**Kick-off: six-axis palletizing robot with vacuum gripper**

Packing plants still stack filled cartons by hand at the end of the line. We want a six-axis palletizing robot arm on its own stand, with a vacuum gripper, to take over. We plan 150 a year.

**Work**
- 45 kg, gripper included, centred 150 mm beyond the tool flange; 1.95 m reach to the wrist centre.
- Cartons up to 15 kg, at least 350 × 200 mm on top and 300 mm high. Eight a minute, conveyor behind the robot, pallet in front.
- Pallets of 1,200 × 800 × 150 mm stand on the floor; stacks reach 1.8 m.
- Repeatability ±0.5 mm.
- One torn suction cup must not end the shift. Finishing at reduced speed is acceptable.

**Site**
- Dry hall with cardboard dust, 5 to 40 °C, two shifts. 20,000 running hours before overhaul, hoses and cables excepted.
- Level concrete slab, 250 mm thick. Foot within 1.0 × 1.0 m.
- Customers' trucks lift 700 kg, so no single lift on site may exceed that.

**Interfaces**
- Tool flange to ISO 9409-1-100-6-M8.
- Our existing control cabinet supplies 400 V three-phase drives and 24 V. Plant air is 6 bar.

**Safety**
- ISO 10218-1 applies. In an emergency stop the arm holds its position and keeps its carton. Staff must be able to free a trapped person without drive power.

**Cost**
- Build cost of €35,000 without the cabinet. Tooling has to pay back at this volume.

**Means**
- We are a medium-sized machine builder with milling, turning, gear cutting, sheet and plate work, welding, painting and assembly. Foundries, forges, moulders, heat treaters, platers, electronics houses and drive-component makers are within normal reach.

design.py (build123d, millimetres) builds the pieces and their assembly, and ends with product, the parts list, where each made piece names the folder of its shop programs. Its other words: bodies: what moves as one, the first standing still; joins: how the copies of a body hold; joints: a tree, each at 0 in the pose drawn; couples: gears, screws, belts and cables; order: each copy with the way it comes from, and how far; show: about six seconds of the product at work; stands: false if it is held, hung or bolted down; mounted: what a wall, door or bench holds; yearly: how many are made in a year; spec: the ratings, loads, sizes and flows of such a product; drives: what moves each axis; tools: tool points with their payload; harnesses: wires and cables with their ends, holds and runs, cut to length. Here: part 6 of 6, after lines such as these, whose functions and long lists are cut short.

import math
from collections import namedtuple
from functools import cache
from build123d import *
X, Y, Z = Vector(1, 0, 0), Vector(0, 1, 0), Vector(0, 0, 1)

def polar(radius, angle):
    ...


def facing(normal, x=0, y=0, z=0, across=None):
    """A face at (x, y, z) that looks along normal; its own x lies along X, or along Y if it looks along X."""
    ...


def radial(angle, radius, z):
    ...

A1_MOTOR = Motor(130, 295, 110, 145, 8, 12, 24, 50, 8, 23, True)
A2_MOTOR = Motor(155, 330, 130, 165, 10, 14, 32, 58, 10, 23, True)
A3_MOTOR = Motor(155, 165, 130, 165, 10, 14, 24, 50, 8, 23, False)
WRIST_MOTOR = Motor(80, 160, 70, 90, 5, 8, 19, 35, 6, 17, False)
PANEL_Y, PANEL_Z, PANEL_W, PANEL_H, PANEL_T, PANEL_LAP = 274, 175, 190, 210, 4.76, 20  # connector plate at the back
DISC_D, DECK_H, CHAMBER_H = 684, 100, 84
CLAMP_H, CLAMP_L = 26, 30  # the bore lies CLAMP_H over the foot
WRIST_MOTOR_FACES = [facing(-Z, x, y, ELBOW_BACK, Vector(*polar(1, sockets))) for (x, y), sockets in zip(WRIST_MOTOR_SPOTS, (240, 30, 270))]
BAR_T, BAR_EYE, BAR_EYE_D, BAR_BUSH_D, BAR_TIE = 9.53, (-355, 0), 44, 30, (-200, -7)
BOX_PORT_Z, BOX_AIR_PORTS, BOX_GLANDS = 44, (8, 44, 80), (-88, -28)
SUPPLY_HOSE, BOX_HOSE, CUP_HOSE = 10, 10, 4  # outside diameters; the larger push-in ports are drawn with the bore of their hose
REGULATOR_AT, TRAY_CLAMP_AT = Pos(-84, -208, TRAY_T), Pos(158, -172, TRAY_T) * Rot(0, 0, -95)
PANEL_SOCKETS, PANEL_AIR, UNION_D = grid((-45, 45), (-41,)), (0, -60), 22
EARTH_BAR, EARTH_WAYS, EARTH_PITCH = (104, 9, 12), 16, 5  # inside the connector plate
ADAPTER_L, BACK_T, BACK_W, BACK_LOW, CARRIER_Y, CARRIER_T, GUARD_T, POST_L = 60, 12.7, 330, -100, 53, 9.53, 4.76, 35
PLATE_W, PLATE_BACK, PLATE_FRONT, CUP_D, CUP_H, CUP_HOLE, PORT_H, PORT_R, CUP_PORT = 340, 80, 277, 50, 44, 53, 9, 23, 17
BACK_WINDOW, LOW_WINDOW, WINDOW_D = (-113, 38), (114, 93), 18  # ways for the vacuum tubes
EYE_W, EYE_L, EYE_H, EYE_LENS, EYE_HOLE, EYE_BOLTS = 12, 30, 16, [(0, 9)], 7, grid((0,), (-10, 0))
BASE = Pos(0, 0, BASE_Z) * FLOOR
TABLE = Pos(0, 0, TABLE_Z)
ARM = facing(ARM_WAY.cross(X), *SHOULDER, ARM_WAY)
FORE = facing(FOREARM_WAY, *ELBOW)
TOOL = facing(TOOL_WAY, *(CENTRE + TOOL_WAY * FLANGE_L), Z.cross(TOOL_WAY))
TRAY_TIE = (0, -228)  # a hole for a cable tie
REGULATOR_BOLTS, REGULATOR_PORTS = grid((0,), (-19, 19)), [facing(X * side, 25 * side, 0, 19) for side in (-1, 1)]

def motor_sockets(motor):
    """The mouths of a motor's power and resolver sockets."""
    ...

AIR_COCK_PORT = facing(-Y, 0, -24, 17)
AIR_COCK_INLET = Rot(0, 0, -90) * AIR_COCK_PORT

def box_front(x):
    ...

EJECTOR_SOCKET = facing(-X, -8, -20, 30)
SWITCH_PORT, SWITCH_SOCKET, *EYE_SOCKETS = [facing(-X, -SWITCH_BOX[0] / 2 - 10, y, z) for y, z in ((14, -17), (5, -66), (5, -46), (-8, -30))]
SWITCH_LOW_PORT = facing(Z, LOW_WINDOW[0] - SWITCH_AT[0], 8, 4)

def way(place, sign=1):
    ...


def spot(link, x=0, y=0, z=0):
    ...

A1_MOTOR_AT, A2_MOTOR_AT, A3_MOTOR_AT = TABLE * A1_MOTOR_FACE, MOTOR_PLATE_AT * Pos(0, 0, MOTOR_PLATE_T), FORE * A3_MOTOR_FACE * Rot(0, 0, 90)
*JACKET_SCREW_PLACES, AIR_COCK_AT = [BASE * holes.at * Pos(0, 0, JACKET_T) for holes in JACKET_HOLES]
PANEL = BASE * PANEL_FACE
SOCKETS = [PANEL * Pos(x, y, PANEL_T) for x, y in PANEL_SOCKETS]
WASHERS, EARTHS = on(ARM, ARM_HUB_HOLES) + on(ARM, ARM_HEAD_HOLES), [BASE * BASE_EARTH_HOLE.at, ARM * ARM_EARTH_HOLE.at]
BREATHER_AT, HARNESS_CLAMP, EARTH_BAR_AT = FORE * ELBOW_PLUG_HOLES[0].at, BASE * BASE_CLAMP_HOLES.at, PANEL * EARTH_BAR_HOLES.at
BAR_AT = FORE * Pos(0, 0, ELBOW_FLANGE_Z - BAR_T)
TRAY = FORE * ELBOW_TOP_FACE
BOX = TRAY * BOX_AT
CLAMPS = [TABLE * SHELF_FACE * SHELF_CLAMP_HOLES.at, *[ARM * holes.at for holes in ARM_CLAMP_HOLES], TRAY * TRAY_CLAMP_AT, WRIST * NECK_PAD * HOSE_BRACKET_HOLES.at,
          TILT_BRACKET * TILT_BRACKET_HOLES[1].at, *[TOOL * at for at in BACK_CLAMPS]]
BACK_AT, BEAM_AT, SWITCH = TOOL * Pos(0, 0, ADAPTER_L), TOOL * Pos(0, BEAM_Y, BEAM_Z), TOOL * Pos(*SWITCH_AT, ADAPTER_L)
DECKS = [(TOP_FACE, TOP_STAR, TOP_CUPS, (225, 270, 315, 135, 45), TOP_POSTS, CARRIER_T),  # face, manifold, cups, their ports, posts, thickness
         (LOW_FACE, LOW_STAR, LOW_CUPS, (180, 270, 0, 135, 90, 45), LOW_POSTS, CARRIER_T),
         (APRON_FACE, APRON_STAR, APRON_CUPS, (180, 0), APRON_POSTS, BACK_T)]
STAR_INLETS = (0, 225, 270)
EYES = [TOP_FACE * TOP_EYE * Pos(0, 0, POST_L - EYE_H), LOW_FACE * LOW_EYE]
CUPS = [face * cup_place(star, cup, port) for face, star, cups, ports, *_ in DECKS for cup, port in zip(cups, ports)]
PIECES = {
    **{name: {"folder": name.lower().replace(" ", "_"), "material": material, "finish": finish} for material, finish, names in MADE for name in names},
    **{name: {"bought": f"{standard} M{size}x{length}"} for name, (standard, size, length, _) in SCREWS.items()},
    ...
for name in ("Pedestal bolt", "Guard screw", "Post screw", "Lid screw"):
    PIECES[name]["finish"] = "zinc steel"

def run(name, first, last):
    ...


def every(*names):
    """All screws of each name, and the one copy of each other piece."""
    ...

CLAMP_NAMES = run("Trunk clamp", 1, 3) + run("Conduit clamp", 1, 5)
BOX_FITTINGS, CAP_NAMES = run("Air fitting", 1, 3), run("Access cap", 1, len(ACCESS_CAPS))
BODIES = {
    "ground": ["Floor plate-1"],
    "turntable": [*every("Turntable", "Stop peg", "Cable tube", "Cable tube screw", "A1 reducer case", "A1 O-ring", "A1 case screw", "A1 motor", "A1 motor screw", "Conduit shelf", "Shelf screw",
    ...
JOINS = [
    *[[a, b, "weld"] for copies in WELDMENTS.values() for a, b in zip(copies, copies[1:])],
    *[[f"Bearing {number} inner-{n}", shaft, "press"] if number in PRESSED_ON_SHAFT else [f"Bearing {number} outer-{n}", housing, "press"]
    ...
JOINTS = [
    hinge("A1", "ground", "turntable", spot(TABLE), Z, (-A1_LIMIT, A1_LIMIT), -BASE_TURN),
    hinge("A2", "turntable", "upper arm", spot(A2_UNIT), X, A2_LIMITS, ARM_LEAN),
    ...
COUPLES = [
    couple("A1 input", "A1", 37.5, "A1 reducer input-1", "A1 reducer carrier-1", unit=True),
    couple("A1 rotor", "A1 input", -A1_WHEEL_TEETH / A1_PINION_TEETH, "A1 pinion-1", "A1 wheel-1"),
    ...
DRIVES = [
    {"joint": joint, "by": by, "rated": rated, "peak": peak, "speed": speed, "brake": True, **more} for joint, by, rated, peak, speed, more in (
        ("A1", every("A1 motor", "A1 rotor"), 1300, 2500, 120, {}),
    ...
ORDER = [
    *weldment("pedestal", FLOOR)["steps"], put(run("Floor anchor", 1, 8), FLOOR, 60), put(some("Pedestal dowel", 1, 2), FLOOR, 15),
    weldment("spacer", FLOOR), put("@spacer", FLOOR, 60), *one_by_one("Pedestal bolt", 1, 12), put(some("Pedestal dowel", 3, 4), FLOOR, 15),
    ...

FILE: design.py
# ================================================================ wiring
# The controller stands in a cabinet of its own; its cables end at the two panel sockets.
#   400 V, three-phase: six servo amplifiers, cut off by the cabinet's two-channel stop circuit; power socket to each motor's power plug, in one screened hybrid cable with the
#     brake's pair; A1 7 A, A2 11 A, A3 5 A, wrist 2.2 A each. The phases take 18 of the 32 poles
#   24 V, 4 A: six brake outputs, switched by relay contacts, and the supply for release by hand; signal socket, Brake board, each motor's power plug; 0.5 to 1 A a brake,
#     fused at 1.5 A. A brake is released by hand only while its own button and the enabling button are both held, under the opened cover
#   resolvers and thermistors: the amplifiers' feedback inputs; signal socket to each motor's feedback plug, one screened cable each.
#     Of the signal socket's 72 poles, the cores take 66 and the resolvers' screens six
#   24 V, 0.5 A, which stays on in a stop: signal socket to the Valve board, which drives two air valves and two blow-off valves, and feeds the gripper's four sensors
#   earth: from the power socket's leading earth contact to the bar on the connector plate; from there to each motor plug's earth contact, the motor cables' screens,
#     the signal socket, the base and the upper arm
#   air at 6 bar: cock, inlet, regulator, ejectors, silencer; vacuum from there to the upper and the lower cups and their switches. A blow-off fills hose and cups in 0.1 s.
#     The vacuum hoses have a bore of 8: when each of eight cups leaks 7 Nl/min, hose and tubes lose 0.12 bar of the ejector's 0.65, and the cups keep more than 0.5
#   a grip is good when the light sensor sees the carton and the vacuum passes 0.4 bar, which it cannot with a cup open
#   a carton of 15 kg: the six lower cups give 440 N, against 192 N to lift it at 3 m/s2. The mat's friction (0.8) gives 234 N and the apron's cups 146 N,
#     against 153 N outward at full speed and reach and 150 N sideways in a brake stop
def heading(link, x, y, z):
    return tuple((Vector(spot(link, x, y, z)) - link.position).normalized())


def led(link, *points):
    return [list(spot(link, *point)) for point in points]


def plug(copy, by, mouth, **more):
    return {"on": copy, "by": by, "at": spot(mouth), "out": way(mouth), "row": heading(mouth, 0, 1, 0), **more}


def grip(copy, place, z=0):
    return {"by": copy, "at": spot(place, z=z), "along": way(place)}


def conduit_grips(*numbers):
    return {f"clamp {n}": grip(CLAMP_NAMES[n - 1], CLAMPS[n - 1] * facing(X, z=CLAMP_H)) for n in numbers}


def hose(d, start, end, colour="blue"):
    return {"kind": f"{colour} PU hose", "d": d, "from": start, "to": end}


def star_port(n, angle):
    face, star, *_ = DECKS[n - 1]
    return plug(f"Star manifold-{n}", "fitting", face * Pos(*star) * radial(angle, PORT_R, PORT_H))


def box_port(n):
    return plug(BOX_FITTINGS[n - 1], "fitting", BOX * box_front(BOX_AIR_PORTS[n - 1]) * Pos(0, 0, 19))

def gland(n):
    return grip(f"Cable gland-{n}", BOX * box_front(BOX_GLANDS[n - 1]), 7)


def tube_run(name, after, d, start, end, *course):
    return {"name": name, "after": after, "ends": {"a": start, "b": end}, "runs": [["a", *course, "b"]], "cables": [hose(d, "a", "b")]}


def sensor_lead(n, after, length, *course):
    ends = {"sensor": plug(f"Carton sensor-{n}", "lead", EYES[n - 1] * facing(-Y, 0, -EYE_L / 2, EYE_H / 2)), "box": plug("Sensor box-1", "M8 3", SWITCH * EYE_SOCKETS[n - 1], keyed="labels")}
    return {"name": f"Carton sensor {n}", "after": after, "ends": ends, "runs": [["sensor", length, *led(TOOL, *course), "box"]],
            "cables": [{"kind": "3x0.14 sensor cable", "d": 3, "from": "sensor", "to": "box", "amps": 0.03}]}


# axis: copy, place, motor, mm2, amps, amps of the brake
MOTORS = {"A1": ("A1 motor-1", A1_MOTOR_AT, A1_MOTOR, 1.5, 7, 0.75), "A2": ("A2 motor-1", A2_MOTOR_AT, A2_MOTOR, 2.5, 11, 1), "A3": ("A3 motor-1", A3_MOTOR_AT, A3_MOTOR, 1.5, 5, 0.75),
          **{f"A{n + 3}": (f"Wrist motor-{n}", FORE * face, WRIST_MOTOR, 0.75, 2.2, 0.5) for n, face in enumerate(WRIST_MOTOR_FACES, 1)}}
COLOURS = ("white", "brown", "green", "yellow", "grey", "pink", "blue", "red", "black", "violet")  # DIN 47100
MOTOR_CABLE_D = {0.75: 8.5, 1.5: 10.3, 2.5: 11.6}  # by mm2
POWER_PINS = {23: ("1", "2", "6", "PE", "4", "5"), 17: ("1", "2", "3", "PE", "4", "5")}  # U, V, W, earth, brake + and - of the M23 (5 + PE) and M17 (6 + PE) power inserts
FEEDBACK, SENSED = ("REF+", "REF-", "SIN+", "SIN-", "COS+", "COS-", "PTC+", "PTC-"), ("VACUUM1", "VACUUM2", "CARTON1", "CARTON2")
SIGNALS, SENSOR_NETS = ("+24V", "0V", "VALVE1", "VALVE2", "BLOW1", "BLOW2", *SENSED), ("0V", "+24V_FUSED", *SENSED)
SOLENOID_NETS = ("+24V_FUSED", "+24V_FUSED", "SOLENOID1", "SOLENOID2", "SOLENOID3", "SOLENOID4")
BRAKE_INPUTS = ("BRAKE1", "BRAKE2", "BRAKE3", "0V_BRAKE", "BRAKE4", "BRAKE5", "BRAKE6", "+24V_RELEASE")


def motor_cores(n, axis):
    """Net, pin at the connector plate, pin at the motor, mm2, colour and amps of each core of a motor's cable."""
    _, _, motor, mm2, amps, brake = MOTORS[axis]
    u, v, w, earth, plus, minus = POWER_PINS[motor.socket]
    return [*[(f"{axis} {phase}", f"power.{4 * n + k}", pin, mm2, colour, amps) for k, (phase, pin, colour) in enumerate(zip("UVW", (u, v, w), ("brown", "black", "grey")), 1)],
            ("PE", f"earth bar.{2 * n + 2}", earth, mm2, "green-yellow", 0), ("PE", f"earth bar.{2 * n + 3}", "shell", 0.5, "clear", 0),  # the second is the screen's drain wire
            (f"COIL{n + 1}", f"brakes out.{n + 1}", plus, 0.5, "white", brake), ("0V_BRAKE", f"brakes out.{n + 7}", minus, 0.5, "blue", brake)]


MOTOR_CORES = {axis: motor_cores(n, axis) for n, axis in enumerate(MOTORS)}
ROBOT_HARNESS = {
    "name": "Robot",
    "after": "Conduit clamp-1",
    "ends": {
        **{name: plug(copy, "heavy-duty", socket * facing(-Z, z=-12), amps=amps, keyed="different inserts")
           for name, copy, socket, amps in zip(("power", "signal"), every("Panel socket", "Signal socket"), SOCKETS, (16, 10))},
        **{f"{axis} {kind}": plug(copy, f"M{motor.socket}", place * mouth, keyed="insert and length of lead") for axis, (copy, place, motor, *_) in MOTORS.items()
           for kind, mouth in zip(("power", "feedback"), motor_sockets(motor))},
        "brakes in": {"board": "Brake board-1", "ref": "J1"}, "brakes out": {"board": "Brake board-1", "ref": "J2"}, "io": {"board": "Valve board-1", "ref": "J1", "fitted_in_place": True},
        **{name: {"on": f"Earth screw-{n}", "by": "ring M6", "at": spot(place), "out": heading(place, -1, 0, 0), "row": way(place)}
           for n, (name, place) in enumerate(zip(("base earth", "arm earth"), EARTHS), 1)},
        "earth bar": plug("Earth bar-1", "ferrule", EARTH_BAR_AT * facing(Z, z=EARTH_BAR[2], across=-Y), pitch=EARTH_PITCH),
        "jackets": {"by": "strip", "at": spot(BASE, 75, 150, 205), "along": heading(BASE, 0.6, -0.65, 0.45)},
        "air": plug("Air inlet-1", "fitting", PANEL * facing(-Z, *PANEL_AIR, PANEL_T - 18)), "regulator": plug("Regulator-1", "fitting", TRAY * REGULATOR_AT * REGULATOR_PORTS[0]),
    },
    "holds": {
        "foot": grip("Harness clamp-1", HARNESS_CLAMP * facing(X, z=CLAMP_H)), "deck": grip("Harness grommet-1", TABLE, CHAMBER_H + 11), **conduit_grips(1, 2, 3),
        "eye": grip("Conduit bush-1", BAR_AT * Pos(*BAR_EYE), 5), "gland": gland(1),
        "bar": {"tie": "Conduit bar-1", "at": spot(BAR_AT, *BAR_TIE, BAR_T + 13), "along": heading(FORE, 1, 0, 0)},
        "bar air": {"tie": "Conduit bar-1", "at": spot(BAR_AT, BAR_TIE[0] - 10, 13, BAR_T + 5.5), "along": heading(FORE, 1, 0, 0)},
        "tray": {"tie": "Box tray-1", "at": spot(TRAY, TRAY_TIE[0], TRAY_TIE[1] - 14.5, 2), "along": heading(FORE, 1, 0, 0)},
        "elbow": {"at": spot(FORE, 170, 30, 232), "along": heading(FORE, 1, -0.55, -0.25)},
        "motors": {"at": spot(FORE, 0, -130, -50), "along": heading(FORE, 0, 0, -1)},
    },
    "runs": [
        *[[end, length, "jackets"] for end, length in (("power", 150), ("earth bar", 175), ("brakes out", 190))],
        *[{"via": [end, length, "foot"], "cover": "ties"} for end, length in (("jackets", 215), ("signal", 410))], ["air", 430, "foot"],
        ["signal", 185, *led(BASE, (-25, 165, 175)), "brakes in"],
        ["earth bar", 270, "base earth"], ["clamp 3", 90, "arm earth"],
        ["foot", 1150, *led(BASE, (140, -120, 230), (60, -190, 130), (-70, -170, 45), (-105, -70, 28), (-35, -5, 85), (0, 0, 200), (0, 0, 320)), "deck"],
        *[{"via": ["deck", length, *led(TABLE, (-20, 60, 185), (-30, 180, 170), (x - 30, 240, 190)), f"A1 {kind}"], "cover": "sleeve"} for kind, x, length in (("power", 81, 465), ("feedback", 41, 430))],
        *[{"via": ["deck", 445, *led(TABLE, (50, 5, 200), (170, -30, z)), f"A2 {kind}"], "cover": "sleeve"} for kind, z in (("power", 240), ("feedback", 270))],
        {"via": ["deck", 620, *led(TABLE, (-70, 35, 185), (-220, 75, 150), (-335, 0, 130), (-356, -110, 135)), "clamp 1"], "cover": "sleeve"},
        {"via": ["clamp 1", 548, *led(ARM, (0, -352, -25), (200, -352, -40)), "clamp 2", 161, "clamp 3"], "cover": "conduit 36"},
        {"via": ["clamp 3", 495, *led(ARM, (780, -354, 25), (880, -355, -60)), "eye"], "cover": "sleeve"},  # bent both ways over A3, which a conduit would not bear
        {"via": ["eye", 230, *led(FORE, (-335, 0, 250), (-275, 0, 250)), "bar"], "cover": "ties"},
        ["eye", 220, *led(FORE, (-338, 14, 242), (-280, 20, 240)), "bar air", 228, *led(FORE, (-142, 45, 200), (-138, 118, 208)), "regulator"],
        ["bar", 345, *led(FORE, (-130, 45, 222), (-110, 150, 255), (-92, 200, 215)), "gland", 100, "io"],
        {"via": ["bar", 272, *led(FORE, (-135, 25, 235), (-88, 88, 252)), "tray", 215, *led(FORE, (88, 95, 252), (140, 55, 245)), "elbow"], "cover": "ties"},
        *[{"via": ["elbow", 135, f"A3 {kind}"], "cover": "sleeve"} for kind in ("power", "feedback")],
        {"via": ["bar", 400, *led(FORE, (-145, -50, 195), (-110, -95, 150), (-35, -125, 60)), "motors"], "cover": "sleeve"},
        *[{"via": ["motors", length, *led(FORE, *course), f"{axis} {kind}"], "cover": "sleeve"} for kind in ("power", "feedback") for axis, length, course in (
            ("A4", 300, [(-70, -150, -150), (-130, -115, -215)]), ("A5", 500, [(90, -110, -150), (205, 20, -190), (205, 105, -225)]), ("A6", 260, [(0, -190, -130), (0, -225, -200)]))],
    ],
    "wires": [
        *[["PE", f"earth bar.{way}", end, f"{mm2} mm2 flex 600 V green-yellow"]
          for way, end, mm2 in ((1, "power.PE", 4), (14, "base earth.1", 4), (15, "arm earth.1", 1.5), (16, "signal.PE", 1.5))],
        *[[net, start, f"jackets.{axis}-{pin}", f"{mm2} mm2 flex 600 V {colour}", amps] for axis, cores in MOTOR_CORES.items() for net, start, pin, mm2, colour, amps in cores],
        *[[net, f"signal.{58 + pin}", f"brakes in.{pin}", "0.75 mm2 flex blue", 1 if pin % 4 else 4] for pin, net in enumerate(BRAKE_INPUTS, 1)],
    ],
    "cables": [
        *[{"kind": f"4x{size} + 2x0.5 screened hybrid robot cable, 600 V", "d": MOTOR_CABLE_D[size], "from": "jackets", "to": f"{axis} power",
           "cores": [[net, f"{axis}-{pin}", pin, f"{colour} {mm2} mm2", amps] for net, _, pin, mm2, colour, amps in MOTOR_CORES[axis]]} for axis, (_, _, _, size, *_) in MOTORS.items()],
        *[{"kind": "8x0.14 screened robot cable, twisted pairs", "d": 5.2, "from": "signal", "to": f"{axis} feedback",
           "cores": [[f"{axis} {net}", str(8 * n + pin), str(pin), colour, 0.05] for pin, (net, colour) in enumerate(zip(FEEDBACK, COLOURS), 1)]
           + [[f"{axis} SCREEN", str(67 + n), "9", "clear", 0]]} for n, axis in enumerate(MOTORS)],
        {"kind": "10x0.25 robot cable", "d": 6.4, "from": "signal", "to": "io", "cores": [[net, str(48 + pin), str(pin), colour, 0.4] for pin, (net, colour) in enumerate(zip(SIGNALS, COLOURS), 1)]},
        hose(SUPPLY_HOSE, "air", "regulator"),
    ],
}
GRIPPER_HARNESS = {
    "name": "Gripper",
    "after": "@carrier",
    "ends": {"board": {"board": "Valve board-1", "ref": "J3", "fitted_in_place": True}, "sensors": plug("Sensor box-1", "M12 8", SWITCH * SWITCH_SOCKET),
             "upper valve": box_port(2), "lower valve": box_port(3), "upper cups": star_port(1, STAR_INLETS[0]), "lower cups": star_port(2, STAR_INLETS[1])},
    "holds": {"gland": gland(2), **conduit_grips(4, 5, 6, 7, 8)},
    "runs": [
        ["board", 95, "gland", 335, *led(TRAY, (0, -200, 50), (90, -190, 70), (135, -120, 55)), "clamp 4"],
        *[[end, length, *led(TRAY, (100, -195, 50), (132, -125, 45)), "clamp 4"] for end, length in (("upper valve", 275), ("lower valve", 260))],
        {"via": ["clamp 4", 930, *led(FORE, (120, 140, 312), (35, 130, 452), (-15, 130, 552), (-25, 130, 645), (0, 130, 708), (50, 135, 746)), "clamp 5"], "cover": "grey conduit 29"},
        {"via": ["clamp 5", 790, *led(TOOL, (230, 45, -305), (185, -65, -285), (100, -135, -185), (75, -120, -85)), "clamp 6"], "cover": "grey conduit 29"},
        # a conduit would kink in two whole turns of A6, so there the lines run in a hard PE spiral guard
        {"via": ["clamp 6", 1010, *led(TOOL, (110, 60, -50), (20, 125, -38), (-100, 75, -28), (-150, -60, -15), (-95, -180, 0), (10, -190, 18), (72, -110, 32)), "clamp 7"], "cover": "grey spiral"},
        {"via": ["clamp 7", 715, *led(TOOL, (45, 42, 30), (-15, 110, 10), (-105, 150, -15), (-205, 110, -30), (-235, 20, -20), (-185, -55, 15)), "clamp 8"], "cover": "grey conduit 29"},
        ["clamp 8", 315, *led(TOOL, (-88, 60, 45), (-100, 75, 110), (-80, 72, 180)), "upper cups"],
        ["clamp 8", 225, *led(TOOL, (*BACK_WINDOW, ADAPTER_L), (-112, 42, 100), (-105, 44, 150)), "lower cups"],
        ["clamp 8", 215, *led(TOOL, (-55, 60, 0)), "sensors"],
    ],
    "cables": [{"kind": "6x0.25 robot cable", "d": 5.6, "from": "board", "to": "sensors",
                "cores": [[net, str(pin), str(pin), colour, 0.1] for pin, (net, colour) in enumerate(zip(SENSOR_NETS, COLOURS), 1)]},
               hose(BOX_HOSE, "upper valve", "upper cups", "green"), hose(BOX_HOSE, "lower valve", "lower cups", "green")],
}
CUP_PORTS = [star_port(n, port) for n, (_, _, _, ports, *_) in enumerate(DECKS, 1) for port in ports]
CUP_TUBES = (130, 49, 130, 52, 52, 62, 85, 175, 45, 85, 185, 100, 100)
HARNESSES = [
    ROBOT_HARNESS,
    GRIPPER_HARNESS,
    {"name": "Valves", "after": "Conduit clamp-1", "ends": {"board": {"board": "Valve board-1", "ref": "J2"}, "valves": plug("Ejector block-1", "Micro-Fit 2x3", BOX * EJECTOR_SOCKET)},
     "runs": [["board", 60, "valves"]],
     "wires": [[net, f"board.{pin}", f"valves.{pin}", "AWG24 red" if pin < 3 else "AWG24 black", 0.13] for pin, net in enumerate(SOLENOID_NETS, 1)]},
    sensor_lead(1, "@top", 390, (-162, 80, 150), (-160, 70, 70), (-100, 85, 30)), sensor_lead(2, "@carrier", 360, (-140, 47, 205), (-118, 46, 150), (-113, 43, 65), (-80, 65, 35)),
    tube_run("Ejector feed", "Conduit clamp-1", BOX_HOSE, plug("Regulator-1", "fitting", TRAY * REGULATOR_AT * REGULATOR_PORTS[1]), box_port(1), 96),
    tube_run("Air supply", "@panel", SUPPLY_HOSE, plug("Air cock-1", "fitting", AIR_COCK_AT * AIR_COCK_PORT), plug("Air inlet-1", "fitting", PANEL * facing(Z, *PANEL_AIR, PANEL_T + 18)),
             640, *led(BASE, (*polar(375, 150), 215), (*polar(350, 140), 140), (*polar(345, 115), 115), (*polar(365, 98), 115))),
    tube_run("Apron feed", "@carrier", CUP_HOSE, star_port(2, 315), star_port(3, 45), 350, *led(TOOL, (0, 44, 172), (70, 44, 155), (100, 40, 110), (LOW_WINDOW[0], 15, LOW_WINDOW[1]), (80, -20, 85))),
    tube_run("Lower switch", "@carrier", CUP_HOSE, star_port(3, 90), plug("Sensor box-1", "fitting", SWITCH * SWITCH_LOW_PORT),
             240, *led(TOOL, (20, 0, 90), (85, 2, 96), *[(LOW_WINDOW[0] - 3, y, LOW_WINDOW[1] + 3) for y in (18, 60)])),
    tube_run("Upper switch", "@carrier", CUP_HOSE, star_port(1, 180), plug("Sensor box-1", "fitting", SWITCH * SWITCH_PORT), 200, *led(TOOL, (55, 85, 170), (35, 88, 90))),
    *[tube_run(f"Cup {n}", "@carrier", CUP_HOSE, port, plug(f"Suction cup-{n}", "fitting", cup * facing(X, CUP_PORT, 0, PORT_H)), length)
      for n, (port, cup, length) in enumerate(zip(CUP_PORTS, CUPS, CUP_TUBES), 1)],
]

PAYLOAD, LOAD_CENTRE = 45, 150  # kg with the gripper, so far beyond the flange; the gripper with 33 kg under its cups asks 152 N m of A4 and A5
OVER_CONVEYOR = (170, 3, 7, 59, -11, -43)


def move(seconds, *angles):
    return {"move": {f"A{n}": angle for n, angle in enumerate(angles, 1)}, "seconds": seconds}


product = {
    "name": "Six-axis palletizing robot with vacuum gripper",
    "yearly": 150,
    "pieces": PIECES,
    "bodies": BODIES,
    "joins": JOINS,
    "joints": JOINTS,
    "couples": COUPLES,
    "drives": DRIVES,
    "tools": [{"on": "Tool flange-1", "at": spot(TOOL, z=LOAD_CENTRE), "payload_kg": PAYLOAD}],
    "harnesses": HARNESSES,
    "order": ORDER,
    "show": [
        move(0.7, 0, -20, 10, 28, 13, -22),  # clear of the stack; the gripper stays level throughout
        move(2.2, *OVER_CONVEYOR),
        move(0.6, OVER_CONVEYOR[0], 31, 4, 52, -33, -30),  # down on the next carton
        move(0.6, *OVER_CONVEYOR),
        move(2.2, 0, -4, -6, -8, 9, 10),  # over the pallet
        move(0.5, 0, 0, 0, 0, 0, 0),  # set down
    ],
    "stands": False,
    "mounted": ["Floor plate-1", *run("Floor anchor", 1, 8)],
    "spec": {
        "grams": 757000,  # an estimate: arm 450 kg, pedestal and floor plate 285, valve box 10, gripper 12
        "volts": 400,
        "loads": [{"on": "Tool flange-1", "newtons": round(9.81 * PAYLOAD), "way": (0, 0, -1), "at": spot(TOOL)}],
        "flows": [{"of": "air", "bar": 6, "in": spot(AIR_COCK_AT * AIR_COCK_INLET, z=-3), "out": spot(BOX * box_front(BOX_AIR_PORTS[0]), z=-10), "bore": 3}],  # from the plant to the ejectors
    },
}
